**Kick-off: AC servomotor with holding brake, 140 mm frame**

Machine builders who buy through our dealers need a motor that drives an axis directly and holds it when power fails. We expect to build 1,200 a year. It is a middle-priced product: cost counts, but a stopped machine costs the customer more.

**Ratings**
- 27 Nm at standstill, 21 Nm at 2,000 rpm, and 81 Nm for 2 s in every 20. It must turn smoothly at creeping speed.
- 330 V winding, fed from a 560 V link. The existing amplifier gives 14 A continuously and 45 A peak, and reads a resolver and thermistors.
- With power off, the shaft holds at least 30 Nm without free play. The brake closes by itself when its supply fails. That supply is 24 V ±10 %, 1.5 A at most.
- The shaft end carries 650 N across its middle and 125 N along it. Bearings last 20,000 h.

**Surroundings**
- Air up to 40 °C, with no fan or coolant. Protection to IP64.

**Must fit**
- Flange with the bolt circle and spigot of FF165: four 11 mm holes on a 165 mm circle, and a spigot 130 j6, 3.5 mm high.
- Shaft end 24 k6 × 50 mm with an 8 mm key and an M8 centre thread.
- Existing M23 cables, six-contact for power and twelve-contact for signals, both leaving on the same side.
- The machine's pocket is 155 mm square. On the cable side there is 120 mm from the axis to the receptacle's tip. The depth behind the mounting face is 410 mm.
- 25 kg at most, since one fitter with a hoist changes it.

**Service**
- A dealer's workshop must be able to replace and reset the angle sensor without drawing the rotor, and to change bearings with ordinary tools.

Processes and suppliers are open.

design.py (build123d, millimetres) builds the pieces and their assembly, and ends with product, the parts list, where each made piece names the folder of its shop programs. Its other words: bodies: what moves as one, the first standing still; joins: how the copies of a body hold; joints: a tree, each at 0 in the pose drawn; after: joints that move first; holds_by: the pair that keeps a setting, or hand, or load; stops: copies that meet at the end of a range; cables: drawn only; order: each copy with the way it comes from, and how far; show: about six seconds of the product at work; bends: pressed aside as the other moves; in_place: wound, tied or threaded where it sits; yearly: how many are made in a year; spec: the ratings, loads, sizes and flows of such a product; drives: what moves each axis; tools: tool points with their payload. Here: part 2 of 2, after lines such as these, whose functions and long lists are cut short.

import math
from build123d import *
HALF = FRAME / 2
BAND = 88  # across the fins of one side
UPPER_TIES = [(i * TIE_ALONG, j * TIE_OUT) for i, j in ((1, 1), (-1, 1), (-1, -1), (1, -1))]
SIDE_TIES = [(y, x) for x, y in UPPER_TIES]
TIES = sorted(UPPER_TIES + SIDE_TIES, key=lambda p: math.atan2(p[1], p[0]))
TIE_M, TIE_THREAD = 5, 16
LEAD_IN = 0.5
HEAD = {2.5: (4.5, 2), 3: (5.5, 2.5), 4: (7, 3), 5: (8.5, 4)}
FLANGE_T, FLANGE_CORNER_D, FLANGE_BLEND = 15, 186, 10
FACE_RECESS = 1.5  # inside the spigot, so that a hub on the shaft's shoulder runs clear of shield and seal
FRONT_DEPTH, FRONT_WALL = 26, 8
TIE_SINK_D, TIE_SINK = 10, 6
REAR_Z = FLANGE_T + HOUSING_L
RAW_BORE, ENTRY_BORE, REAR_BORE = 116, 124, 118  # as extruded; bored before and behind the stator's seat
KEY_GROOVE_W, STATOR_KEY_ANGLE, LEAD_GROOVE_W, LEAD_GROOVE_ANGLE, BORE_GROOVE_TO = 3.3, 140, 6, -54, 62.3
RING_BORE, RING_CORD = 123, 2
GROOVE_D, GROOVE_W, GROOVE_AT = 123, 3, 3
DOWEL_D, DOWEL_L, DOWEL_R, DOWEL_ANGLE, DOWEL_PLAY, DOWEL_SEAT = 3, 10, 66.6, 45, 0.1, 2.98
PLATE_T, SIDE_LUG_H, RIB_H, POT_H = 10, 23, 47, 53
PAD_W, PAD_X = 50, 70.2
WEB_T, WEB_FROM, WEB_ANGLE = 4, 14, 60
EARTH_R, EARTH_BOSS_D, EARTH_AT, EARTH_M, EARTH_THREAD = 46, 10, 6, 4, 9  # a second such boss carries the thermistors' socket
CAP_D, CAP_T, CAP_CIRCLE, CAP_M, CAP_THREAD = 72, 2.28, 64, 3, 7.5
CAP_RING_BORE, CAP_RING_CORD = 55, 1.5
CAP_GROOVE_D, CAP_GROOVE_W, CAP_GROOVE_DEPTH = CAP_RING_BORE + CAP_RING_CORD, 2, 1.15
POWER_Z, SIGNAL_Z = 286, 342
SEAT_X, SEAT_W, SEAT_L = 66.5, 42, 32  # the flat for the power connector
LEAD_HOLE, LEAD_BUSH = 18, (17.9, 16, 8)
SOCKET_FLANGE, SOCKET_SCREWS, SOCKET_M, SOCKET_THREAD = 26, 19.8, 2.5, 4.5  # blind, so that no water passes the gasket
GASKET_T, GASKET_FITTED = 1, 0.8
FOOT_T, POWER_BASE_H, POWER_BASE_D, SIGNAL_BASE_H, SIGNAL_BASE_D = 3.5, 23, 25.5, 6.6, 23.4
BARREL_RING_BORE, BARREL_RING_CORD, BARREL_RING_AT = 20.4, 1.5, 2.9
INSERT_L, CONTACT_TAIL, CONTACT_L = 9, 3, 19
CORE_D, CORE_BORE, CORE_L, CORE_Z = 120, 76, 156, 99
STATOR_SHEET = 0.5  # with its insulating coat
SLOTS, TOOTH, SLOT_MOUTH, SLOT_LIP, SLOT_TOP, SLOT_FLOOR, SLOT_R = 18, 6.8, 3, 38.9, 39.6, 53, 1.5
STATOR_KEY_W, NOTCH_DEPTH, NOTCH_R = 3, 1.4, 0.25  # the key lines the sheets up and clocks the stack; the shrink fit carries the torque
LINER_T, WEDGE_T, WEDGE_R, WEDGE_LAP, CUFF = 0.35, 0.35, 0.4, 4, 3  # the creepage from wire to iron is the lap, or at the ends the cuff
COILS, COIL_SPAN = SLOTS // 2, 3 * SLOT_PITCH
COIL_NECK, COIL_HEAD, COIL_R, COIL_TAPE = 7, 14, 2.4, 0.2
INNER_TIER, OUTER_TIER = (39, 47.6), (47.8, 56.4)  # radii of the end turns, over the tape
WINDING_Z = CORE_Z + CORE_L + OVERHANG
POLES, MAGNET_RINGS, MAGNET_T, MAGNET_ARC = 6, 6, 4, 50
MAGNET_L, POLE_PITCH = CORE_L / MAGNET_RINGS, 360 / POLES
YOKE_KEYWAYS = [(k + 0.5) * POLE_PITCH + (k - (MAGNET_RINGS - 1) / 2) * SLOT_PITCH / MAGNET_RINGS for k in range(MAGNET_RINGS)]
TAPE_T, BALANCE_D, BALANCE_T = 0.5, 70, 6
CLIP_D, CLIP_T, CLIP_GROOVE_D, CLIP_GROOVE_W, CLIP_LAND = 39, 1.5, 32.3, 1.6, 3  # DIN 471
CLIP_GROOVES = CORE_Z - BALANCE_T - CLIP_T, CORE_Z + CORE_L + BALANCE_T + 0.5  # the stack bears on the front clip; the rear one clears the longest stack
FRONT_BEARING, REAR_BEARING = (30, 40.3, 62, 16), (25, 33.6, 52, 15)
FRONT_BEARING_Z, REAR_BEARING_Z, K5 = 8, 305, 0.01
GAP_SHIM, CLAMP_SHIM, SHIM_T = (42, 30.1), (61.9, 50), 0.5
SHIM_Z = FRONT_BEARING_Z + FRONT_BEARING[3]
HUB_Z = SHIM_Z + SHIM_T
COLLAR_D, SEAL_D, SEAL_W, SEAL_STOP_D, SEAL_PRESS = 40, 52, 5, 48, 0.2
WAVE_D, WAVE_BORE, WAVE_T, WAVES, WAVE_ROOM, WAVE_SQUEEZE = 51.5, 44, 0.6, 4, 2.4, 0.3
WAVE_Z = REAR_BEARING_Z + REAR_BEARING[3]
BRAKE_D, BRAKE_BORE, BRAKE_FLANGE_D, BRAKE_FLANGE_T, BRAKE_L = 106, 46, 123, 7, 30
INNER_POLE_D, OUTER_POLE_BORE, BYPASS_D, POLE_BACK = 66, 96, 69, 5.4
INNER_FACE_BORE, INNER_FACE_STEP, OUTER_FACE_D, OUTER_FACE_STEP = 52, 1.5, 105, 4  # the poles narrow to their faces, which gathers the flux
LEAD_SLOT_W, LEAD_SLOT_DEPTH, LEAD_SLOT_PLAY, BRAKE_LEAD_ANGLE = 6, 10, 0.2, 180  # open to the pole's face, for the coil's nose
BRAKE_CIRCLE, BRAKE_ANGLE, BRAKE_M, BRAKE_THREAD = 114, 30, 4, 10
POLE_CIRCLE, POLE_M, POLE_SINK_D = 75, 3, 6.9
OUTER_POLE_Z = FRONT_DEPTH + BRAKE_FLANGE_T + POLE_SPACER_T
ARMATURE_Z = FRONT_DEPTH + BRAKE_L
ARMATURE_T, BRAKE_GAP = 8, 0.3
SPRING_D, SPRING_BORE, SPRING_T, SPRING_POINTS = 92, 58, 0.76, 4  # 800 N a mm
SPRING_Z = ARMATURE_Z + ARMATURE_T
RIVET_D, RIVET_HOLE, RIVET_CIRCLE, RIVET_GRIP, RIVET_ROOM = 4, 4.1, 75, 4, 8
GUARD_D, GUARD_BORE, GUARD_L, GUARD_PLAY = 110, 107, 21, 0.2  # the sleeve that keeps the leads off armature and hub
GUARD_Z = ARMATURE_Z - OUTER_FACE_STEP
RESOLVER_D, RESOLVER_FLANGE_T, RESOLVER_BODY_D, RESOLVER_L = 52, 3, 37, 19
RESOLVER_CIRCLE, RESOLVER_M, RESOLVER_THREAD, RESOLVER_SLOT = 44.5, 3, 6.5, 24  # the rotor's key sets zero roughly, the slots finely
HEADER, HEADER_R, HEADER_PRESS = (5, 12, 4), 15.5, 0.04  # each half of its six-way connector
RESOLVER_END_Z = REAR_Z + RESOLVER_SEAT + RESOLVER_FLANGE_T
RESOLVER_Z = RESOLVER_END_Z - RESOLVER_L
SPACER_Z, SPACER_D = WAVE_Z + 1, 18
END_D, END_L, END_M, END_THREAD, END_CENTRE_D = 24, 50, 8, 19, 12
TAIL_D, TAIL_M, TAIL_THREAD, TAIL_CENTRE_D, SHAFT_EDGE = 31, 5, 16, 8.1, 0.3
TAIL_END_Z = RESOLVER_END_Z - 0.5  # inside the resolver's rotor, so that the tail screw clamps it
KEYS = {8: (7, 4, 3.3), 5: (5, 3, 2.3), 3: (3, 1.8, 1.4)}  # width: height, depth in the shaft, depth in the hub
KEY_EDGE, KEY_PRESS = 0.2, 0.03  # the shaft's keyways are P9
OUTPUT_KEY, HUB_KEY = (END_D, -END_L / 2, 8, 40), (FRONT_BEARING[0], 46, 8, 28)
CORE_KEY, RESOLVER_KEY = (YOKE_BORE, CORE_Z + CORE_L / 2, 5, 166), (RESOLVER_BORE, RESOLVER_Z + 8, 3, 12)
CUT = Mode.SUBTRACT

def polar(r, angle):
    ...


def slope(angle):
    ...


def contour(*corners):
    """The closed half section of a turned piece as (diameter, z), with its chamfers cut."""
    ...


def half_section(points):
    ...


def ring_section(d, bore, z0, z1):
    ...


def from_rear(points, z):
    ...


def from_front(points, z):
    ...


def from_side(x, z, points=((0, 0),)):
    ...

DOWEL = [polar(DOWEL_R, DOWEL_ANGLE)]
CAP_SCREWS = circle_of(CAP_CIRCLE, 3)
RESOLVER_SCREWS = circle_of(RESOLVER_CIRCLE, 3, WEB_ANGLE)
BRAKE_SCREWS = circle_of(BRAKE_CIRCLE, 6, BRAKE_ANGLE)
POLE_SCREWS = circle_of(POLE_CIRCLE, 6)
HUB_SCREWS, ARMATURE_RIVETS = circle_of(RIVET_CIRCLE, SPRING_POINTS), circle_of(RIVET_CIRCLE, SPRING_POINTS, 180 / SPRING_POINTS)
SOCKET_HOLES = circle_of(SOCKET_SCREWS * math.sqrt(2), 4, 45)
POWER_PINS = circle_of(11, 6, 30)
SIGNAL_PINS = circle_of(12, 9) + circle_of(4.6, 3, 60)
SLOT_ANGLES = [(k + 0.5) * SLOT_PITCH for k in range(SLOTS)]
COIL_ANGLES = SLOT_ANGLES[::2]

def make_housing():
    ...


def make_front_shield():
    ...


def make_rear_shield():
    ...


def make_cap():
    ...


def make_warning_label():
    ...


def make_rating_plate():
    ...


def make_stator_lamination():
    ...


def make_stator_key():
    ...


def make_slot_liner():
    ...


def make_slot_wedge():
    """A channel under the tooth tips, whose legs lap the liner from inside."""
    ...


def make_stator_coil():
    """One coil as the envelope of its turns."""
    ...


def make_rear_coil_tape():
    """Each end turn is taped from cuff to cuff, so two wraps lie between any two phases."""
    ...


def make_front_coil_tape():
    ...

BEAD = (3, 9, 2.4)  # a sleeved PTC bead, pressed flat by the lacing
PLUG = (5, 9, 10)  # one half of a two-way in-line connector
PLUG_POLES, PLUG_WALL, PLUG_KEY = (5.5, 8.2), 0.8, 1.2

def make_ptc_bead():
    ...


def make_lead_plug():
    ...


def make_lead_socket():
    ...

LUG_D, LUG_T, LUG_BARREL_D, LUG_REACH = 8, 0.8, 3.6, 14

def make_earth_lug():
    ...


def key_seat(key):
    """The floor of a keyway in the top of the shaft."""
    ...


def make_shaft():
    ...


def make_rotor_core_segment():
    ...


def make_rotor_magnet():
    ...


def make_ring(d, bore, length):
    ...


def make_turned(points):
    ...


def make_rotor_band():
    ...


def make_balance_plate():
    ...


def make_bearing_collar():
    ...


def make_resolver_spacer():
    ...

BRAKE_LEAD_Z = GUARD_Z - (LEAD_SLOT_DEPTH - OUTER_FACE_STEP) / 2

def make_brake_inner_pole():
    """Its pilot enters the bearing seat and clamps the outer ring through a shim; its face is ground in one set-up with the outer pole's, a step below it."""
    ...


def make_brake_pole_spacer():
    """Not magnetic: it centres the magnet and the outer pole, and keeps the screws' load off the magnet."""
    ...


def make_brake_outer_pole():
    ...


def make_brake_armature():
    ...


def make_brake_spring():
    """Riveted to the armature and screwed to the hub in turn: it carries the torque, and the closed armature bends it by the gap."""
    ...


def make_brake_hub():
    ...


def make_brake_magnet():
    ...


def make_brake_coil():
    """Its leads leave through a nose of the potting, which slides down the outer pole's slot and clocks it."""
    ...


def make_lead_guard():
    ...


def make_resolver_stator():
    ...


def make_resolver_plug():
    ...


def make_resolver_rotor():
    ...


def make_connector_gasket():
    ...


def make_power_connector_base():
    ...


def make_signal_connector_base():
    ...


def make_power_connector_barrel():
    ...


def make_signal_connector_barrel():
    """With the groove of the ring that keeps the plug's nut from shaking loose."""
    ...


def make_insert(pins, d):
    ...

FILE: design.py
def make_contact(d):
    """A crimp pin; its barrel lies behind the insert."""
    tip = CONTACT_L - CONTACT_TAIL
    return make_turned(contour((0, -CONTACT_TAIL), (1.6 * d, -CONTACT_TAIL), (1.6 * d, 0), (d, 0), (d, tip, d / 4), (0, tip)))


# ---------------------------------------------------------------- standard parts

def make_cap_screw(m, length):
    head, key = HEAD[m]
    with BuildPart() as screw:
        revolve(half_section(contour((0, -length), (m, -length, 0.12 * m), (m, 0), (head, 0), (head, m, 0.08 * m), (0, m))), Axis.Z)
        with BuildSketch(Plane.XY.offset(m)):
            RegularPolygon(key / 2, 6, major_radius=False)
        extrude(amount=-0.55 * m, mode=CUT)
    return screw.part


def make_countersunk_screw(m, length):
    with BuildPart() as screw:
        revolve(half_section(contour((0, -length), (m, -length, 0.1 * m), (m, -0.62 * m), (2.24 * m, 0), (0, 0))), Axis.Z)
        with BuildSketch():
            RegularPolygon(0.625 * m / 2, 6, major_radius=False)
        extrude(amount=-0.44 * m, mode=CUT)
    return screw.part


def make_circlip():
    lug, eye, gap = 5.4, 2.5, 2
    eyes = [polar((CLIP_GROOVE_D + lug) / 2, side * 10) for side in (-1, 1)]
    with BuildPart() as clip:
        with BuildSketch():
            Circle(CLIP_D / 2)
            with Locations(*eyes):
                Circle(lug / 2 - 0.1)
                Circle(eye / 2, mode=CUT)
            Circle(CLIP_GROOVE_D / 2, mode=CUT)
            Rectangle(CLIP_D, gap, align=(Align.MIN, Align.CENTER), mode=CUT)
        extrude(amount=CLIP_T)
    return clip.part


def make_rivet():
    head, high = 1.75 * RIVET_D / 2, 0.6 * RIVET_D
    with BuildPart() as rivet:
        with BuildSketch(Plane.XZ):
            with BuildLine():
                Polyline((0, high), (0, -RIVET_GRIP / 2), (RIVET_D / 2, -RIVET_GRIP / 2), (RIVET_D / 2, 0), (head, 0))
                TangentArc((0, high), (head, 0), tangent=(1, 0))
            make_face()
        revolve(axis=Axis.Z)
        mirror(about=Plane.XY.offset(-RIVET_GRIP / 2))
    return rivet.part


def make_key(width, length):
    with BuildPart() as key:
        with BuildSketch():
            SlotOverall(length, width)
        extrude(amount=KEYS[width][0])
        chamfer(key.edges().filter_by(Plane.XY), KEY_EDGE)
    return key.part


def make_dowel():
    return make_turned(contour((0, 0), (DOWEL_D, 0, 0.3), (DOWEL_D, DOWEL_L, 0.3), (0, DOWEL_L)))


def ball_row(bore, outside):
    """Pitch radius and ball radius of a deep-groove bearing."""
    return (bore + outside) / 4, 0.15 * (outside - bore)


def make_inner_ring(bore, land, outside, width):
    pitch, ball = ball_row(bore, outside)
    with BuildPart() as ring:
        revolve(half_section(contour((bore, 0, LEAD_IN), (land, 0), (land, width), (bore, width, LEAD_IN))), Axis.Z)
        with Locations((0, 0, width / 2)):
            Torus(pitch, ball + 0.02, mode=CUT)
    return ring.part


def make_outer_ring(bore, land, outside, width):
    """With its two seals, and the row of balls drawn as a ring."""
    pitch, ball = ball_row(bore, outside)
    shoulder = bore + outside - land
    with BuildPart() as ring:
        revolve(half_section(contour((shoulder, 0), (outside, 0, LEAD_IN), (outside, width, LEAD_IN), (shoulder, width))), Axis.Z)
        for z in (0.6, width - 1.6):
            revolve(ring_section(shoulder, land + 0.3, z, z + 1), Axis.Z)
        with Locations((0, 0, width / 2)):
            Torus(pitch, ball)
    return ring.part


def make_o_ring(bore, cord):
    with BuildPart() as ring:
        Torus((bore + cord) / 2, cord / 2)
    return ring.part


def make_shaft_seal():
    """DIN 3760 A; the open side and the lip face the driven machine."""
    lip = COLLAR_D - 0.4
    return make_turned(contour((SEAL_D + SEAL_PRESS, 0), (SEAL_D + SEAL_PRESS, SEAL_W, LEAD_IN), (lip + 2, SEAL_W), (lip + 2, 3.5), (lip, 1.6), (lip + 2, 0.6), (lip + 5, 0.6),
                               (lip + 5, SEAL_W - 1.2), (SEAL_D - 3, SEAL_W - 1.2), (SEAL_D - 3, 0)))


def make_wave_washer():
    """Squeezed by 1.2 from its free height, and drawn a little higher than its room."""
    rise, steps = (WAVE_ROOM + WAVE_SQUEEZE - WAVE_T) / 2, range(0, 360, 10)
    rims = [Edge.make_spline([Vector(*polar(d / 2, a), rise * (1 - math.cos(math.radians(WAVES * a)))) for a in steps], periodic=True) for d in (WAVE_BORE, WAVE_D)]
    with BuildPart() as washer:
        add(Solid.extrude(Face.make_surface_from_curves(*rims), (0, 0, WAVE_T)))
    return washer.part


# ---------------------------------------------------------------- places

MOTOR = Location((0, 0, HALF), (90, 0, 0))
STATOR_SHEETS = round(CORE_L / STATOR_SHEET)
WASHER = {3: (7, 3.2, 0.5), 5: (10, 5.3, 1)}  # ISO 7089
EARTH_WASHER = (9, 4.3, 0.5)  # DIN 137, pressed flat
TAIL_WASHER = (15, 5.3, 2)  # DIN 7349
POWER_X, SIGNAL_X = SEAT_X + GASKET_FITTED, PAD_X + GASKET_FITTED
POWER_INSERT_X, SIGNAL_INSERT_X = POWER_X + POWER_BASE_H - 4, SIGNAL_X + SIGNAL_BASE_H - 2
POWER_PIN_D, SIGNAL_PIN_D = 2, 1
START_R, FINISH_R, START_ANGLE, FINISH_ANGLE = sum(INNER_TIER) / 2, sum(OUTER_TIER) / 2, 8, 52  # where a coil's two ends leave it
BEAD_COILS, BEAD_ANGLE = (3, 4, 5), 22
BRAKE_PLUG_R, BRAKE_PLUG_ANGLE = 57, -120


def at(z, angle=0):
    return MOTOR * Location((0, 0, z), (0, 0, angle))


def laced(coil):
    """On the rear end turn of a coil, Y along the winding."""
    return at(WINDING_Z, COIL_ANGLES[coil] + BEAD_ANGLE) * Pos(START_R, 0)


PTC_PLUG = at(REAR_Z + EARTH_AT, -WEB_ANGLE) * Location((EARTH_R - PLUG[2] / 2, PLUG[1] / 2, -PLUG[0] / 2), (0, 90, 0))
BRAKE_PLUG = at(FRONT_DEPTH + BRAKE_FLANGE_T, BRAKE_PLUG_ANGLE) * Pos(BRAKE_PLUG_R, 0)
EARTH_LUG = at(REAR_Z + EARTH_AT, WEB_ANGLE) * Location((EARTH_R, 0, 0), (0, 180, 0))
SEGMENTS = [at(CORE_Z + k * MAGNET_L, 90 - angle) for k, angle in enumerate(YOKE_KEYWAYS)]
MAGNETS = [place * Rot(0, 0, pole * POLE_PITCH - MAGNET_ARC / 2) for place in SEGMENTS for pole in range(POLES)]

if __name__ == "__main__":
    stator_sheet, segment, magnet = make_stator_lamination(), make_rotor_core_segment(), make_rotor_magnet()
    liner, wedge, coil, bead = make_slot_liner(), make_slot_wedge(), make_stator_coil(), make_ptc_bead()
    front_tape, rear_tape, circlip = make_front_coil_tape(), make_rear_coil_tape(), make_circlip()
    plug, socket, gasket, plate = make_lead_plug(), make_lead_socket(), make_connector_gasket(), make_balance_plate()
    power_pin, signal_pin, rivet, dowel = make_contact(POWER_PIN_D), make_contact(SIGNAL_PIN_D), make_rivet(), make_dowel()
    o_ring, tie_washer, clamp_washer = make_o_ring(RING_BORE, RING_CORD), make_ring(*WASHER[TIE_M]), make_ring(*WASHER[RESOLVER_M])
    front_screw, side_screw, long_screw = (make_cap_screw(TIE_M, length) for length in (20, 35, 60))
    brake_screw, hub_screw, pole_screw = make_cap_screw(BRAKE_M, 14), make_cap_screw(BRAKE_M, 6), make_countersunk_screw(POLE_M, 14)
    small_screw, connector_screw = make_cap_screw(CAP_M, 8), make_cap_screw(SOCKET_M, 8)
    washers = from_rear(UPPER_TIES, REAR_Z + RIB_H) + from_rear(SIDE_TIES, REAR_Z + SIDE_LUG_H)
    heads = [MOTOR * place * Pos(0, 0, WASHER[TIE_M][2]) for place in washers]
    feet = from_side(POWER_X + FOOT_T, POWER_Z, SOCKET_HOLES) + from_side(SIGNAL_X + FOOT_T, SIGNAL_Z, SOCKET_HOLES)
    power, signal = MOTOR * from_side(0, POWER_Z)[0], MOTOR * from_side(0, SIGNAL_Z)[0]
    assembly = Compound(children=[
        at(FLANGE_T) * make_housing(),  # Housing-1
        at(0) * make_front_shield(),  # Front shield-1
        at(REAR_Z) * make_rear_shield(),  # Rear shield-1
        at(REAR_Z + POT_H) * make_cap(),  # Cap-1
        at(REAR_Z + POT_H + CAP_T) * make_warning_label(),  # Warning label-1
        MOTOR * Location((HALF - 6.5, -BAND / 2, CORE_Z), (90, 0, 0)) * make_rating_plate(),  # Rating plate-1
        *[MOTOR * place * front_screw for place in from_front(TIES, TIE_SINK)],  # Front screw
        *[MOTOR * place * tie_washer for place in washers],  # Rear washer
        *[place * long_screw for place in heads[:4]],  # Long rear screw
        *[place * side_screw for place in heads[4:]],  # Short rear screw
        *[MOTOR * place * small_screw for place in from_rear(CAP_SCREWS, REAR_Z + POT_H + CAP_T)],  # Cap screw
        *[MOTOR * from_rear(DOWEL, z - DOWEL_L / 2)[0] * dowel for z in (FLANGE_T, REAR_Z)],  # Dowel
        *[at(z) * o_ring for z in (FLANGE_T + GROOVE_AT + GROOVE_W / 2, REAR_Z - GROOVE_AT - GROOVE_W / 2)],  # Shield O-ring
        at(REAR_Z + POT_H - CAP_GROOVE_DEPTH + CAP_RING_CORD / 2) * make_o_ring(CAP_RING_BORE, CAP_RING_CORD),  # Cap O-ring-1
        *[at(CORE_Z + k * STATOR_SHEET) * stator_sheet for k in range(STATOR_SHEETS)],  # Stator lamination
        at(CORE_Z, STATOR_KEY_ANGLE) * Pos(CORE_D / 2 - NOTCH_DEPTH, 0) * make_stator_key(),  # Stator key-1
        *[at(CORE_Z - CUFF, angle) * liner for angle in SLOT_ANGLES],  # Slot liner
        *[at(CORE_Z - CUFF, angle) * wedge for angle in SLOT_ANGLES],  # Slot wedge
        *[at(CORE_Z + CORE_L / 2, angle) * coil for angle in COIL_ANGLES],  # Stator coil
        *[at(CORE_Z - CUFF, angle) * front_tape for angle in COIL_ANGLES],  # Front coil tape
        *[at(CORE_Z + CORE_L + CUFF, angle) * rear_tape for angle in COIL_ANGLES],  # Rear coil tape
        *[laced(k) * bead for k in BEAD_COILS],  # PTC bead
        *[place * socket for place in (PTC_PLUG, BRAKE_PLUG)],  # Lead socket
        *[place * plug for place in (PTC_PLUG, BRAKE_PLUG)],  # Lead plug
        EARTH_LUG * make_earth_lug(),  # Earth lug-1
        EARTH_LUG * Pos(0, 0, LUG_T) * make_ring(*EARTH_WASHER),  # Earth washer-1
        EARTH_LUG * Pos(0, 0, LUG_T + EARTH_WASHER[2]) * make_cap_screw(EARTH_M, 8),  # Earth screw-1
        at(0) * make_shaft(),  # Shaft-1
        MOTOR * key_seat(OUTPUT_KEY).location * make_key(*OUTPUT_KEY[2:]),  # Output key-1
        MOTOR * key_seat(HUB_KEY).location * make_key(*HUB_KEY[2:]),  # Hub key-1
        MOTOR * key_seat(CORE_KEY).location * make_key(*CORE_KEY[2:]),  # Core key-1
        MOTOR * key_seat(RESOLVER_KEY).location * make_key(*RESOLVER_KEY[2:]),  # Resolver key-1
        *[place * segment for place in SEGMENTS],  # Rotor core segment
        *[place * magnet for place in MAGNETS],  # Rotor magnet
        at(CORE_Z) * make_rotor_band(),  # Rotor band-1
        *[at(z) * plate for z in (CORE_Z - BALANCE_T, CORE_Z + CORE_L)],  # Balance plate
        *[at(z) * circlip for z in CLIP_GROOVES],  # Circlip
        at(FRONT_BEARING_Z) * make_inner_ring(*FRONT_BEARING),  # Front bearing inner-1
        at(FRONT_BEARING_Z) * make_outer_ring(*FRONT_BEARING),  # Front bearing outer-1
        at(SHIM_Z) * make_ring(*GAP_SHIM, SHIM_T),  # Gap shim-1
        at(SHIM_Z) * make_ring(*CLAMP_SHIM, SHIM_T),  # Clamp shim-1
        at(REAR_BEARING_Z) * make_inner_ring(*REAR_BEARING),  # Rear bearing inner-1
        at(REAR_BEARING_Z) * make_outer_ring(*REAR_BEARING),  # Rear bearing outer-1
        at(WAVE_Z - WAVE_SQUEEZE / 2) * make_wave_washer(),  # Wave washer-1
        at(0) * make_bearing_collar(),  # Bearing collar-1
        at(FACE_RECESS) * make_shaft_seal(),  # Shaft seal-1
        at(FRONT_DEPTH) * make_brake_inner_pole(),  # Brake inner pole-1
        at(FRONT_DEPTH + BRAKE_FLANGE_T) * make_brake_magnet(),  # Brake magnet-1
        at(FRONT_DEPTH + BRAKE_FLANGE_T) * make_brake_pole_spacer(),  # Brake pole spacer-1
        at(OUTER_POLE_Z) * make_brake_outer_pole(),  # Brake outer pole-1
        at(OUTER_POLE_Z + POLE_BACK) * make_brake_coil(),  # Brake coil-1
        at(GUARD_Z) * make_lead_guard(),  # Lead guard-1
        *[MOTOR * place * pole_screw for place in from_front(POLE_SCREWS, FRONT_DEPTH + (POLE_SINK_D - 2.24 * POLE_M) / 2)],  # Pole screw
        *[MOTOR * place * brake_screw for place in from_rear(BRAKE_SCREWS, FRONT_DEPTH + BRAKE_FLANGE_T)],  # Brake screw
        at(ARMATURE_Z) * make_brake_armature(),  # Brake armature-1
        at(SPRING_Z) * make_brake_spring(),  # Brake spring-1
        at(HUB_Z) * make_brake_hub(),  # Brake hub-1
        *[MOTOR * place * rivet for place in from_rear(ARMATURE_RIVETS, SPRING_Z + SPRING_T)],  # Armature rivet
        *[MOTOR * place * hub_screw for place in from_front(HUB_SCREWS, SPRING_Z + BRAKE_GAP)],  # Hub screw
        at(SPACER_Z) * make_resolver_spacer(),  # Resolver spacer-1
        at(RESOLVER_Z) * make_resolver_rotor(),  # Resolver rotor-1
        at(RESOLVER_Z) * make_resolver_stator(),  # Resolver stator-1
        at(RESOLVER_END_Z + HEADER[2]) * Pos(HEADER_R, 0) * make_resolver_plug(),  # Resolver plug-1
        at(RESOLVER_END_Z) * make_ring(*TAIL_WASHER),  # Tail washer-1
        at(RESOLVER_END_Z + TAIL_WASHER[2]) * make_cap_screw(TAIL_M, 16),  # Tail screw-1
        *[MOTOR * place * clamp_washer for place in from_rear(RESOLVER_SCREWS, RESOLVER_END_Z)],  # Resolver washer
        *[MOTOR * place * small_screw for place in from_rear(RESOLVER_SCREWS, RESOLVER_END_Z + WASHER[RESOLVER_M][2])],  # Resolver screw
        *[place * gasket for place in (power * Pos(0, 0, SEAT_X), signal * Pos(0, 0, PAD_X))],  # Connector gasket
        power * Pos(0, 0, SEAT_X - LEAD_BUSH[2]) * make_ring(*LEAD_BUSH),  # Lead bush-1
        power * Pos(0, 0, POWER_X) * make_power_connector_base(),  # Power connector base-1
        power * Pos(0, 0, POWER_X + POWER_BASE_H) * make_power_connector_barrel(),  # Power connector barrel-1
        power * Pos(0, 0, POWER_INSERT_X) * make_insert(POWER_PINS, POWER_PIN_D),  # Power connector insert-1
        *[power * Pos(u, v, POWER_INSERT_X) * power_pin for u, v in POWER_PINS],  # Power pin
        signal * Pos(0, 0, SIGNAL_X) * make_signal_connector_base(),  # Signal connector base-1
        signal * Pos(0, 0, SIGNAL_X + SIGNAL_BASE_H) * make_signal_connector_barrel(),  # Signal connector barrel-1
        signal * Pos(0, 0, SIGNAL_X + SIGNAL_BASE_H + BARREL_RING_AT) * make_o_ring(BARREL_RING_BORE, BARREL_RING_CORD),  # Signal connector ring-1
        signal * Pos(0, 0, SIGNAL_INSERT_X) * make_insert(SIGNAL_PINS, SIGNAL_PIN_D),  # Signal connector insert-1
        *[signal * Pos(u, v, SIGNAL_INSERT_X) * signal_pin for u, v in SIGNAL_PINS],  # Signal pin
        *[MOTOR * place * connector_screw for place in feet],  # Connector screw
    ])


# ---------------------------------------------------------------- wiring

def spot(place, x=0, y=0, z=0):
    return (place * Pos(x, y, z)).position


def around(r, angle, z):
    return spot(at(z, angle), r)


def lead(d, colour, *corners):
    """A lead through its corners, each bent to a radius of a good three diameters."""
    ways = [(b - a).normalized() for a, b in zip(corners, corners[1:])]
    points = [(corners[0], ways[0])]
    for corner, before, after in zip(corners[1:], ways, ways[1:]):
        reach = 3.2 * d * slope(before.get_angle(after) / 2)
        points += [(corner - before * reach, before), (corner + after * reach, after)] if reach > 0.3 else [(corner, after)]
    points.append((corners[-1], ways[-1]))
    return {"d": d, "finish": f"{colour} plastic", "through": [["frame", [round(v, 2) for v in p], [round(v, 3) for v in way]] for p, way in points]}


def sweep_round(r0, a0, r1, a1, z):
    """Corners along an arc or spiral about the shaft."""
    steps = math.ceil(abs(a1 - a0) / 30)
    return [around(r0 + (r1 - r0) * k / steps, a0 + (a1 - a0) * k / steps, z) for k in range(steps + 1)]


def from_power_pin(k, y, z):
    """From a power pin down the base to a place in the housing's hole."""
    u, v = POWER_PINS[k]
    x = POWER_INSERT_X - CONTACT_TAIL
    return [spot(MOTOR, x, v, POWER_Z - u), spot(MOTOR, x - 4, v, POWER_Z - u), spot(MOTOR, SEAT_X, y, POWER_Z + z)]


def from_signal_pin(k, x):
    u, v = SIGNAL_PINS[k]
    return [spot(MOTOR, along, v, SIGNAL_Z - u) for along in (SIGNAL_INSERT_X - CONTACT_TAIL, x)]


COPPER_Z, LINK_Z, PHASE_Z = WINDING_Z - COIL_TAPE, WINDING_Z + 7, WINDING_Z + 13


def winding_leads():
    """U, V and W to the first coil of each phase, links between its three coils, and the star point."""
    starts, finishes = ([angle + end for angle in COIL_ANGLES] for end in (START_ANGLE, FINISH_ANGLE))
    leads = []
    for k, (pin, y, z, colour) in enumerate(((1, 5.5, 1, "black"), (0, 2.2, 0, "brown"), (3, -1, 3, "grey"))):
        high = PHASE_Z + 3 * k
        across = [spot(MOTOR, 40 - 2 * k, y, high), *sweep_round(38 - k, 28, START_R, starts[k], high)] if k else [around(START_R, starts[k], high)]
        leads.append(lead(2.4, colour, *from_power_pin(pin, y, z), spot(MOTOR, 58 - 3 * k, y, POWER_Z + z + 2.5), *across, around(START_R, starts[k], COPPER_Z)))
    for finish, start in zip(finishes, starts[3:]):
        leads.append(lead(2, "yellow", around(FINISH_R, finish, COPPER_Z), *sweep_round(FINISH_R, finish, START_R, start, LINK_Z), around(START_R, start, COPPER_Z)))
    for first, second in zip(finishes[-3:], finishes[-2:]):
        leads.append(lead(2, "yellow", around(FINISH_R, first + 2, COPPER_Z), *sweep_round(FINISH_R, first + 8, FINISH_R, second - 8, WINDING_Z + 1.3),
                          around(FINISH_R, second - 2, COPPER_Z)))
    return leads


def earth_lead():
    """Most of a turn along the wall of the wiring room, which opens when the rear shield is drawn off."""
    high, r, z = LUG_BARREL_D / 2, 55, REAR_Z - 9
    return lead(2.4, "green", *from_power_pin(2, 2.5, 5.3), spot(MOTOR, r - 1, 2.5, POWER_Z + 5.3), around(r, -15, z - 4), *sweep_round(r, -45, r, WEB_ANGLE - 290, z),
                spot(EARTH_LUG, 0, LUG_REACH + 9, high), spot(EARTH_LUG, 0, LUG_REACH, high))


def brake_leads():
    """From the power connector down the housing's groove, in a bight of 200 outside the guard to the plug, and from its socket into the coil's nose."""
    leads, deep, r = [], (CORE_D / 2 + BORE_GROOVE_TO) / 2 - 0.1, (GUARD_D + ENTRY_BORE) / 4 + 1
    for side, pin, pole, colour in ((1, 5, PLUG_POLES[0], "red"), (-1, 4, PLUG_POLES[1], "blue")):
        groove, bight, y, z, out = LEAD_GROOVE_ANGLE + side, LEAD_GROOVE_ANGLE + 90 + side, side - 4.5, 1.5 - 1.5 * side, BRAKE_LEAD_Z - side
        level, back = FRONT_DEPTH + BRAKE_FLANGE_T + pole, SPRING_Z + side
        leads.append(lead(1.5, colour, *from_power_pin(pin, y, z), spot(MOTOR, 55.5, y, POWER_Z + z), *sweep_round(56.5, -22, 56.5, groove, POWER_Z + z + 6),
                          around(56.5, groove, WINDING_Z + 4), around(deep, groove, WINDING_Z - 8), around(deep, groove, back),
                          *sweep_round(r, groove + 20, r, bight, back), *sweep_round(r, bight, r, groove - 25, level),
                          spot(BRAKE_PLUG, 0, PLUG[1] + 4, pole), spot(BRAKE_PLUG, 0, PLUG[1], pole)))
        leads.append(lead(1.5, colour, spot(BRAKE_PLUG, 0, -PLUG[1], pole), spot(BRAKE_PLUG, 0, -PLUG[1] - 4, pole), around(r, BRAKE_LEAD_ANGLE + 22, out),
                          around(r, BRAKE_LEAD_ANGLE, out), around(OUTER_FACE_D / 2 - LEAD_SLOT_PLAY, BRAKE_LEAD_ANGLE, out)))
    return leads


def ptc_leads():
    """The three beads in series, half a turn of slack to their plug, and from its socket on the rear shield to the signal connector."""
    beads, end, high = [laced(k) for k in BEAD_COILS], BEAD[1] / 2, BEAD[2] / 2
    first = COIL_ANGLES[BEAD_COILS[0]] + BEAD_ANGLE

    def tail(bead, way):
        return [spot(bead, 0, way * end, high), spot(bead, 0, way * (end + 2), high), spot(bead, 3, way * (end + 6), high)]

    leads = [lead(0.9, "white", *tail(a, 1), *tail(b, -1)[::-1]) for a, b in zip(beads, beads[1:])]
    ends = tail(beads[0], -1), [*tail(beads[-1], 1), spot(beads[-1], 3, end + 8, 14), spot(beads[1], 4, 0, 16)]
    for k, (start, pin, pole) in enumerate(zip(ends, (6, 7), PLUG_POLES)):
        r, out = 46 + 2 * k, 54 + 1.5 * k
        leads.append(lead(0.9, "white", *start, *sweep_round(r, first - 40, r, -20, REAR_Z - 5), spot(PTC_PLUG, 0, PLUG[1] + 4, pole), spot(PTC_PLUG, 0, PLUG[1], pole)))
        leads.append(lead(0.9, "white", spot(PTC_PLUG, 0, -PLUG[1], pole), spot(PTC_PLUG, 0, -PLUG[1] - 6, pole), spot(PTC_PLUG, -7, -PLUG[1] - 6, pole),
                          *sweep_round(out, -WEB_ANGLE - 10, out, -30, REAR_Z + WEB_FROM - 3), *from_signal_pin(pin, 51 + 2 * k)[::-1]))
    return leads


def resolver_leads():
    """Excitation, sine and cosine pairs: a bow of 40 that lets the plug come out of the cap's opening, the boss's hole, and the flange's notch."""
    leads, notch, level = [], (RESOLVER_BODY_D + RESOLVER_D) / 4, RESOLVER_END_Z + 1.5 * HEADER[2]
    for k, (pin, colour) in enumerate(zip((0, 1, 2, 3, 9, 10), ("red", "black", "yellow", "blue", "orange", "white"))):
        (u, v), y = SIGNAL_PINS[pin], 1.5 * (k - 2.5)
        bow = [spot(MOTOR, x, across, SIGNAL_Z - u) for x, across in ((49, 24), (41, 24), (41, y), (notch, y))]
        leads.append(lead(0.9, colour, *from_signal_pin(pin, 49), *bow, spot(MOTOR, notch, y, level), spot(MOTOR, HEADER_R + HEADER[0] / 2, y, level)))
    return leads


# ---------------------------------------------------------------- product

def copies(name, last, first=1):
    return [f"{name}-{k}" for k in range(first, last + 1)]


def put(names, way, travel):
    return {"put": [names] if isinstance(names, str) else names, "from": way, "travel": travel}


def unplugged(place, way):
    """An in-line plug's two moves: out of its socket, then away."""
    return [spot(place, 0, PLUG[1] / 2 + 1) - spot(place), Vector(*way) * 30]


def made(folder, material, finish, **more):
    return {"folder": folder, "material": material, "finish": finish, **more}


def bought(name, finish, material, grams, **more):
    return {"bought": name, "finish": finish, "material": material, "grams": grams, **more}


FRONT, REAR, SIDE, ABOVE, BELOW = [0, 1, 0], [0, -1, 0], [1, 0, 0], [0, 0, 1], [0, 0, -1]
BLACK = "#1c1c1c paint"
POWER_SOCKET = "M23 power receptacle, 6 pins, 630 V 28 A continuous"
SIGNAL_SOCKET = "M23 signal receptacle, 12 pins"
RESOLVER = "brushless resolver, two poles, 7 V 10 kHz, flange 52, keyed bore, six-way socket"
BEARING_6206 = "ball bearing 6206-2RS C3, 30 x 62 x 16, FKM seals, high-temperature polyurea grease"
BEARING_6205 = "ball bearing 6205-2RS C3, 25 x 52 x 15, FKM seals, high-temperature polyurea grease"
PHASE_TAPE = "glass tape on polyimide film, class H, 6 kV, wound half-lapped"
IN_LINE = "keyed in-line connector, two ways, 250 V 3 A"
stator_stack, rotor_stack = copies("Stator lamination", STATOR_SHEETS), copies("Rotor core segment", MAGNET_RINGS)
magnets, coils, liners, wedges = copies("Rotor magnet", len(MAGNETS)), copies("Stator coil", COILS), copies("Slot liner", SLOTS), copies("Slot wedge", SLOTS)
front_tapes, rear_tapes, plates = copies("Front coil tape", COILS), copies("Rear coil tape", COILS), copies("Balance plate", 2)
rivets, hub_screws = copies("Armature rivet", SPRING_POINTS), copies("Hub screw", SPRING_POINTS)

product = {
    "name": "AC servomotor with holding brake, 140 mm frame",
    "yearly": 1200,
    "pieces": {
        "Housing": made("housing", "aluminium 6063-T6", BLACK),
        "Front shield": made("front_shield", "aluminium A356", BLACK),
        "Rear shield": made("rear_shield", "aluminium A356", BLACK),
        "Cap": made("cap", "aluminium 5052-H32", BLACK),
        # the strip comes coated with class H bonding varnish, which insulates the sheets and bonds the stack
        "Stator lamination": made("stator_lamination", "electrical steel M400-50A", "steel"),
        "Rotor core segment": made("rotor_core_segment", "sintered steel", "steel"),
        "Slot liner": made("slot_liner", "PPSU", "#efe6c8 plastic"),
        "Slot wedge": made("slot_wedge", "PPSU", "#efe6c8 plastic"),
        "Shaft": made("shaft", "steel C45", "steel"),
        "Balance plate": made("balance_plate", "aluminium 6061-T6", "aluminium"),
        "Bearing collar": made("bearing_collar", "steel C45", "steel"),
        "Resolver spacer": made("resolver_spacer", "brass C360", "brass"),
        "Brake inner pole": made("brake_inner_pole", "mild steel S235", "steel"),
        "Brake pole spacer": made("brake_pole_spacer", "aluminium 6061-T6", "aluminium"),
        "Brake outer pole": made("brake_outer_pole", "mild steel S235", "steel"),
        "Brake armature": made("brake_armature", "mild steel S235", "steel"),
        "Brake spring": made("brake_spring", "spring steel", "blackened steel", flexible=True),
        "Brake hub": made("brake_hub", "steel C45", "steel"),
        "Lead guard": made("lead_guard", "phenolic laminate", "#7a4a22 plastic"),
        # only the wire is bought; the coils are wound in the slots and drawn as their envelope
        "Stator coil": bought("enamelled copper wire 2 x 1.0, class H, 34 turns", "copper", "copper", 228),
        "Front coil tape": bought(PHASE_TAPE, "#d9a441 plastic", "glass fibre", 1),
        "Rear coil tape": bought(PHASE_TAPE, "#d9a441 plastic", "glass fibre", 1),
        "Rotor magnet": bought("NdFeB arc magnet N38SH, 74 x 66 x 26, 50 degrees", "nickel", "NdFeB", 24),
        "Rotor band": bought("resin-impregnated glass banding tape", "#c9b872 plastic", "glass fibre", 33),
        "Brake magnet": bought("NdFeB ring magnet N38SH, 105 x 83 x 2.5", "nickel", "NdFeB", 61),

        "Brake coil": bought("potted brake coil 24 V 26 W", "copper", "copper", 300),
        "PTC bead": bought("PTC thermistor 150 C, DIN 44082, bead and leads with reinforced insulation for 4 kV", "#b03028 plastic", "ceramic", 0.3),
        "Resolver stator": bought(RESOLVER, "steel", "steel", 95),
        "Resolver rotor": bought(RESOLVER, "copper", "steel", 25),
        "Resolver plug": bought("keyed crimp plug, six ways, 1.5 pitch", "white plastic", "PPS-GF40", 0.6),
        "Front bearing inner": bought(BEARING_6206, "steel", "steel", 60),
        "Front bearing outer": bought(BEARING_6206, "steel", "steel", 140),
        "Rear bearing inner": bought(BEARING_6205, "steel", "steel", 38),
        "Rear bearing outer": bought(BEARING_6205, "steel", "steel", 90),
        "Wave washer": bought("wave spring washer 51.5 x 44, 3.6 high when free, 140 N at 2.4", "blackened steel", "spring steel", 3, flexible=True),
        "Gap shim": bought("shim ring DIN 988 30 x 42 x 0.5", "steel", "steel", 2.7),
        "Clamp shim": bought("shim ring DIN 988 50 x 62 x 0.5", "steel", "steel", 4.1),
        "Circlip": bought("circlip DIN 471 for a shaft of 34", "blackened steel", "spring steel", 4, flexible=True),
        "Shaft seal": bought("radial shaft seal DIN 3760 A 40 x 52 x 5, FKM", "#5a3426 rubber", "rubber FKM", 8),
        "Shield O-ring": {"bought": "ORING 123x2", "material": "rubber FKM"},
        "Cap O-ring": {"bought": "ORING 55x1.5", "material": "rubber FKM"},
        "Connector gasket": bought("flat gasket for M23 flange, FKM", "black rubber", "rubber FKM", 0.5),
        "Lead bush": bought("insulating bush 18 x 16 x 8", "white plastic", "PPS-GF40", 0.7),
        "Power connector base": bought(POWER_SOCKET, BLACK, "zinc", 36),
        "Power connector barrel": bought(POWER_SOCKET, "nickel", "brass", 15),
        "Power connector insert": bought(POWER_SOCKET, "black plastic", "PA6-GF30 V0", 3),
        "Power pin": bought(POWER_SOCKET, "gold", "brass", 0.6),
        "Signal connector base": bought(SIGNAL_SOCKET, BLACK, "zinc", 13),
        "Signal connector barrel": bought(SIGNAL_SOCKET, "nickel", "brass", 18),
        "Signal connector ring": bought(SIGNAL_SOCKET, "black rubber", "rubber FKM", 0.2),
        "Signal connector insert": bought(SIGNAL_SOCKET, "black plastic", "PA6-GF30 V0", 3),
        "Signal pin": bought(SIGNAL_SOCKET, "gold", "brass", 0.15),
        "Lead socket": bought(IN_LINE, "white plastic", "PPS-GF40", 0.6),
        "Lead plug": bought(IN_LINE, "white plastic", "PPS-GF40", 0.8),
        "Earth lug": bought("ring terminal M4, 1.5 mm2", "tin", "copper", 1),
        "Warning label": bought("self-adhesive film label, 26 round", "white plastic", "PET", 0.1),
        "Rating plate": bought("self-adhesive film label, 70 x 9", "aluminium", "PET", 0.1),
        "Output key": bought("parallel key DIN 6885 A 8 x 7 x 40", "steel", "steel", 17),
        "Hub key": bought("parallel key DIN 6885 A 8 x 7 x 28", "steel", "steel", 11),
        "Core key": bought("parallel key 5 x 5 x 166, round ends, of key steel DIN 6880", "steel", "steel", 32),
        "Resolver key": bought("parallel key DIN 6885 A 3 x 3 x 12", "steel", "steel", 0.8),
        "Stator key": bought("key steel DIN 6880 3 x 3 x 156", "steel", "steel", 11),
        "Front screw": {"bought": "ISO4762 M5x20", "finish": "blackened steel"},
        "Long rear screw": {"bought": "ISO4762 M5x60", "finish": "blackened steel"},
        "Short rear screw": {"bought": "ISO4762 M5x35", "finish": "blackened steel"},
        "Rear washer": {"bought": "ISO7089 M5", "finish": "blackened steel"},
        "Cap screw": {"bought": "ISO4762 M3x8", "finish": "blackened steel"},
        "Connector screw": {"bought": "ISO4762 M2.5x8", "finish": "blackened steel"},
        "Brake screw": {"bought": "ISO4762 M4x14"},
        "Pole screw": {"bought": "ISO10642 M3x14", "material": "stainless steel 316"},  # not magnetic, so it doesn't short the magnet
        "Resolver screw": {"bought": "ISO4762 M3x8"},
        "Resolver washer": {"bought": "ISO7089 M3"},
        "Tail screw": {"bought": "ISO4762 M5x16"},
        "Tail washer": bought("heavy washer DIN 7349, 5.3 x 15 x 2", "zinc steel", "steel", 2.4),
        "Earth screw": {"bought": "ISO4762 M4x8"},
        "Earth washer": {"bought": "DIN137 M4"},
        "Dowel": {"bought": "ISO2338 3x10"},
        "Armature rivet": {"bought": "RIVET 4x4"},
        "Hub screw": {"bought": "ISO4762 M4x6"},
    },
    "bodies": {
        "frame": ["Housing-1"],
        "rotor": ["Shaft-1", "Output key-1", "Hub key-1", "Core key-1", "Resolver key-1", *rotor_stack, *magnets, "Rotor band-1", *plates,
                  "Front bearing inner-1", "Rear bearing inner-1", "Bearing collar-1", "Brake hub-1", *hub_screws,
                  *copies("Circlip", 2), "Gap shim-1", "Resolver spacer-1", "Resolver rotor-1", "Tail washer-1", "Tail screw-1"],
        # the spring bends between its rivets and its screws, and is drawn flat on the armature
        "armature": ["Brake armature-1", "Brake spring-1", *rivets],
    },
    "joins": [
        *[[sheet, before, "glue"] for before, sheet in zip(stator_stack, stator_stack[1:])],
        *[[sheet, "Housing-1", "press"] for sheet in stator_stack],
        ["Stator key-1", stator_stack[0], "press"],
        # the impregnating varnish bonds liners, wedges, coils, tapes and beads
        *[[name, coils[(k // 2 - k % 2) % COILS], "glue"] for names in (liners, wedges) for k, name in enumerate(names)],
        *[[name, stator_stack[0], "glue"] for name in liners],
        *[[tape, name, "glue"] for tapes in (front_tapes, rear_tapes) for tape, name in zip(tapes, coils)],
        *[[name, rear_tapes[k], "glue"] for name, k in zip(copies("PTC bead", 3), BEAD_COILS)],
        ["Lead socket-1", "Rear shield-1", "glue"],
        ["Lead socket-2", "Brake inner pole-1", "glue"],
        ["Resolver plug-1", "Resolver stator-1", "press"],
        # segments and plates slide on over their key, and retaining compound fills the play
        *[[name, "Shaft-1", "glue"] for name in rotor_stack + plates],
        ["Core key-1", "Shaft-1", "press"],
        ["Resolver key-1", "Shaft-1", "press"],
        *[[name, rotor_stack[k // POLES], "glue"] for k, name in enumerate(magnets)],
        *[[name, "Rotor band-1", "glue"] for name in magnets],
        ["Hub key-1", "Shaft-1", "press"],
        *[[name, "Brake spring-1", "stake"] for name in rivets],
        *[[name, "Brake armature-1", "stake"] for name in rivets],
        ["Output key-1", "Shaft-1", "press"],
        ["Front bearing inner-1", "Shaft-1", "press"],
        ["Rear bearing inner-1", "Shaft-1", "press"],
        ["Bearing collar-1", "Shaft-1", "press"],
        ["Shaft seal-1", "Front shield-1", "press"],
        ["Dowel-1", "Front shield-1", "press"],
        ["Dowel-2", "Rear shield-1", "press"],
        ["Brake magnet-1", "Brake inner pole-1", "glue"],
        ["Brake magnet-1", "Brake outer pole-1", "glue"],
        ["Brake coil-1", "Brake outer pole-1", "glue"],
        ["Lead guard-1", "Brake outer pole-1", "glue"],
        ["Lead bush-1", "Housing-1", "glue"],
        ["Warning label-1", "Cap-1", "glue"],
        ["Rating plate-1", "Housing-1", "glue"],
    ],
    "joints": [
        {"name": "shaft", "type": "hinge", "on": "frame", "moves": "rotor", "at": spot(at(FRONT_BEARING_Z)), "axis": FRONT, "after": {"brake": BRAKE_GAP}},
        # "load" is the magnet's pull, which shuts the armature; the flat spring opens it when the coil cancels that pull
        {"name": "brake", "type": "slide", "on": "rotor", "moves": "armature", "at": spot(at(ARMATURE_Z)), "axis": REAR, "range": [0, BRAKE_GAP], "holds_by": "load"},
    ],
    "stops": [
        {"joint": "brake", "at": 0, "between": ["Brake armature-1", "Brake outer pole-1"]},
        {"joint": "brake", "at": BRAKE_GAP, "between": ["Brake spring-1", "Brake hub-1"]},
    ],
    "bends": [["Brake spring-1", name] for name in hub_screws],
    # 2.35 Nm an ampere cold, 2.2 hot: when hot, 21 Nm at 9.6 A and 2000 rpm, 27 Nm at 12.3 A and standstill, 81 Nm at 40 A
    "drives": [
        {"joint": "shaft", "by": ["Stator coil-1", "Rotor magnet-1"], "rated": 21, "peak": 81, "speed": 12000, "brake": True},
    ],
    "tools": [{"on": "Shaft-1", "at": spot(at(-END_L / 2)), "payload_kg": 66}],
    # Supplies, all from the amplifier's cabinet, whose stop circuit cuts the first two:
    #   330 V three-phase from a 560 V link, 12.3 A at standstill: power pins to the coils, 1.5 mm2 PTFE black, brown, grey; earth green to the rear shield
    #     the amplifier gives the 40 A peak for 2 s in 20, which is 12.6 A rms for the 28 A contacts, and warms a lead by 9 K
    #   24 V 1.1 A from the brake output: power pins to the brake coil, 0.5 mm2 red and blue, through the housing's groove and an in-line plug
    #   7 V 10 kHz 50 mA from the resolver input: signal pins to the resolver's plug; sine and cosine return on two more pairs
    #   2.5 V 1 mA from the thermistor input: signal pins to the three PTC beads in series, white, through a plug on the rear shield, 35 from the winding
    "cables": [*winding_leads(), earth_lead(), *brake_leads(), *ptc_leads(), *resolver_leads()],
    "order": [
        {"put": ["Housing-1"]},
        {"group": "stator", "steps": [
            {"put": stator_stack[:1]},
            *[put(sheet, REAR, 2) for sheet in stator_stack[1:]],
            put("Stator key-1", around(1, STATOR_KEY_ANGLE, 0) - spot(MOTOR), 5),
            put(liners, REAR, 190),
            put(wedges, REAR, 190),  # the inserter draws each coil in behind its two wedges
            *[{"put": [name], "in_place": "wound"} for names in zip(coils, front_tapes, rear_tapes) for name in names],
            put(copies("PTC bead", 3), REAR, 10)]},
        put("@stator", FRONT, 280),  # against the shoulder, with the housing at 180 C
        # the power receptacle is wired while both ends of the housing are open
        put("Lead bush-1", SIDE, 15),
        put("Connector gasket-1", SIDE, 10),
        put(["Power connector base-1", "Power connector barrel-1", "Power connector insert-1", *copies("Power pin", len(POWER_PINS))], SIDE, 10),
        put(copies("Connector screw", 4), SIDE, 50),
        # the signal receptacle and its harness go into the open shield on the bench
        {"group": "rear end", "steps": [
            {"put": ["Rear shield-1"]},
            put("Dowel-2", FRONT, 20),
            put("Shield O-ring-2", FRONT, 12),
            put("Connector gasket-2", SIDE, 10),
            put(["Signal connector base-1", "Signal connector barrel-1", "Signal connector ring-1", "Signal connector insert-1", *copies("Signal pin", len(SIGNAL_PINS))], SIDE, 40),
            put(copies("Connector screw", 8, 5), SIDE, 50),
            put("Lead socket-1", FRONT, 25),
            put("Wave washer-1", FRONT, 25),
            # with the shield held 80 behind the housing, on the slack of their leads
            {"put": ["Lead plug-1"], "path": unplugged(PTC_PLUG, FRONT)},
            put("Earth lug-1", FRONT, 25),
            put("Earth washer-1", FRONT, 25),
            put("Earth screw-1", FRONT, 30)]},
        put("@rear end", REAR, 80),
        put(copies("Rear washer", 8), REAR, 40),
        put(copies("Long rear screw", 4) + copies("Short rear screw", 4), REAR, 70),
        {"group": "rotor", "steps": [
            {"put": ["Shaft-1"]},
            put("Circlip-1", FRONT, 145),
            put("Core key-1", ABOVE, 30),
            put("Balance plate-1", REAR, 290),
            *[put(name, REAR, TAIL_END_Z - CORE_Z - k * MAGNET_L + 2) for k, name in enumerate(rotor_stack)],
            *[put(name, spot(place, *polar(1, MAGNET_ARC / 2)) - spot(place), 10) for name, place in zip(magnets, MAGNETS)],
            put("Balance plate-2", REAR, 100),
            put("Circlip-2", REAR, 95),
            {"put": ["Rotor band-1"], "in_place": "wound"},
            put("Hub key-1", ABOVE, 30),
            {"group": "armature", "steps": [
                {"put": ["Brake armature-1"]},
                put("Brake spring-1", REAR, 5),
                put(rivets, REAR, 10),
                put("Brake hub-1", REAR, 40),
                put(hub_screws, FRONT, 45)]},
            put("@armature", FRONT, 120),
            put("Gap shim-1", FRONT, 80),
            put(["Rear bearing inner-1", "Rear bearing outer-1"], REAR, 60),
            put("Resolver spacer-1", REAR, 50),
            put("Resolver key-1", ABOVE, 30)]},
        {"group": "brake magnet", "steps": [
            {"put": ["Brake inner pole-1"]},
            put("Brake pole spacer-1", REAR, 25),
            put("Brake magnet-1", REAR, 25),
            put("Brake outer pole-1", REAR, 25),
            put(copies("Pole screw", len(POLE_SCREWS)), FRONT, 20),  # then both faces are ground in one set-up, and the magnet is magnetised
            put("Brake coil-1", REAR, 20),
            put("Lead socket-2", REAR, 25)]},
        {"group": "drive end", "steps": [
            {"put": ["Front shield-1"]},
            put("Dowel-1", REAR, 20),
            put("Shield O-ring-1", REAR, 12),
            put(["Front bearing inner-1", "Front bearing outer-1"], REAR, 25),
            put("Clamp shim-1", REAR, 10),
            put("@brake magnet", REAR, 10),
            put(copies("Brake screw", 6), REAR, 40),
            put("Lead guard-1", REAR, 10),
            put("@rotor", REAR, 130),
            put("Bearing collar-1", FRONT, 65),
            put("Shaft seal-1", FRONT, 65),
            # with the drive end 80 short of home, on the bight of its leads
            {"put": ["Lead plug-2"], "path": unplugged(BRAKE_PLUG, spot(BRAKE_PLUG, 1) - spot(BRAKE_PLUG))}]},
        put("@drive end", FRONT, 355),
        put(copies("Front screw", 8), FRONT, 80),
        put(["Resolver rotor-1", "Resolver stator-1"], REAR, 40),
        put("Tail washer-1", REAR, 20),
        put("Tail screw-1", REAR, 35),
        put(copies("Resolver washer", 3), REAR, 20),
        put(copies("Resolver screw", 3), REAR, 30),
        put("Resolver plug-1", REAR, 20),
        put("Cap O-ring-1", REAR, 10),
        put("Cap-1", REAR, 10),
        put(copies("Cap screw", 3), REAR, 15),
        put("Output key-1", ABOVE, 70),
        put("Warning label-1", REAR, 10),
        put("Rating plate-1", BELOW, 30),
    ],
    "show": [
        {"move": {"brake": BRAKE_GAP}, "seconds": 0.4},
        {"move": {"shaft": 90}, "seconds": 0.7},
        {"move": {"shaft": 180}, "seconds": 0.7},
        {"move": {"shaft": 1080}, "seconds": 2},
        {"move": {"shaft": 0}, "seconds": 2},
        {"move": {"brake": 0}, "seconds": 0.4},
    ],
    "spec": {"grams": 22000, "volts": 330, "ip": 64, "mates": [["Front shield-1", "PCD 165"], ["Shaft-1", "M8"]],
             "loads": [{"on": "Shaft-1", "newtons": 650, "way": BELOW, "at": spot(at(-END_L / 2))},
                       {"on": "Shaft-1", "newtons": 125, "way": REAR, "at": spot(at(-END_L))},
                       {"joint": "shaft", "newton_metres": 81}]},
}
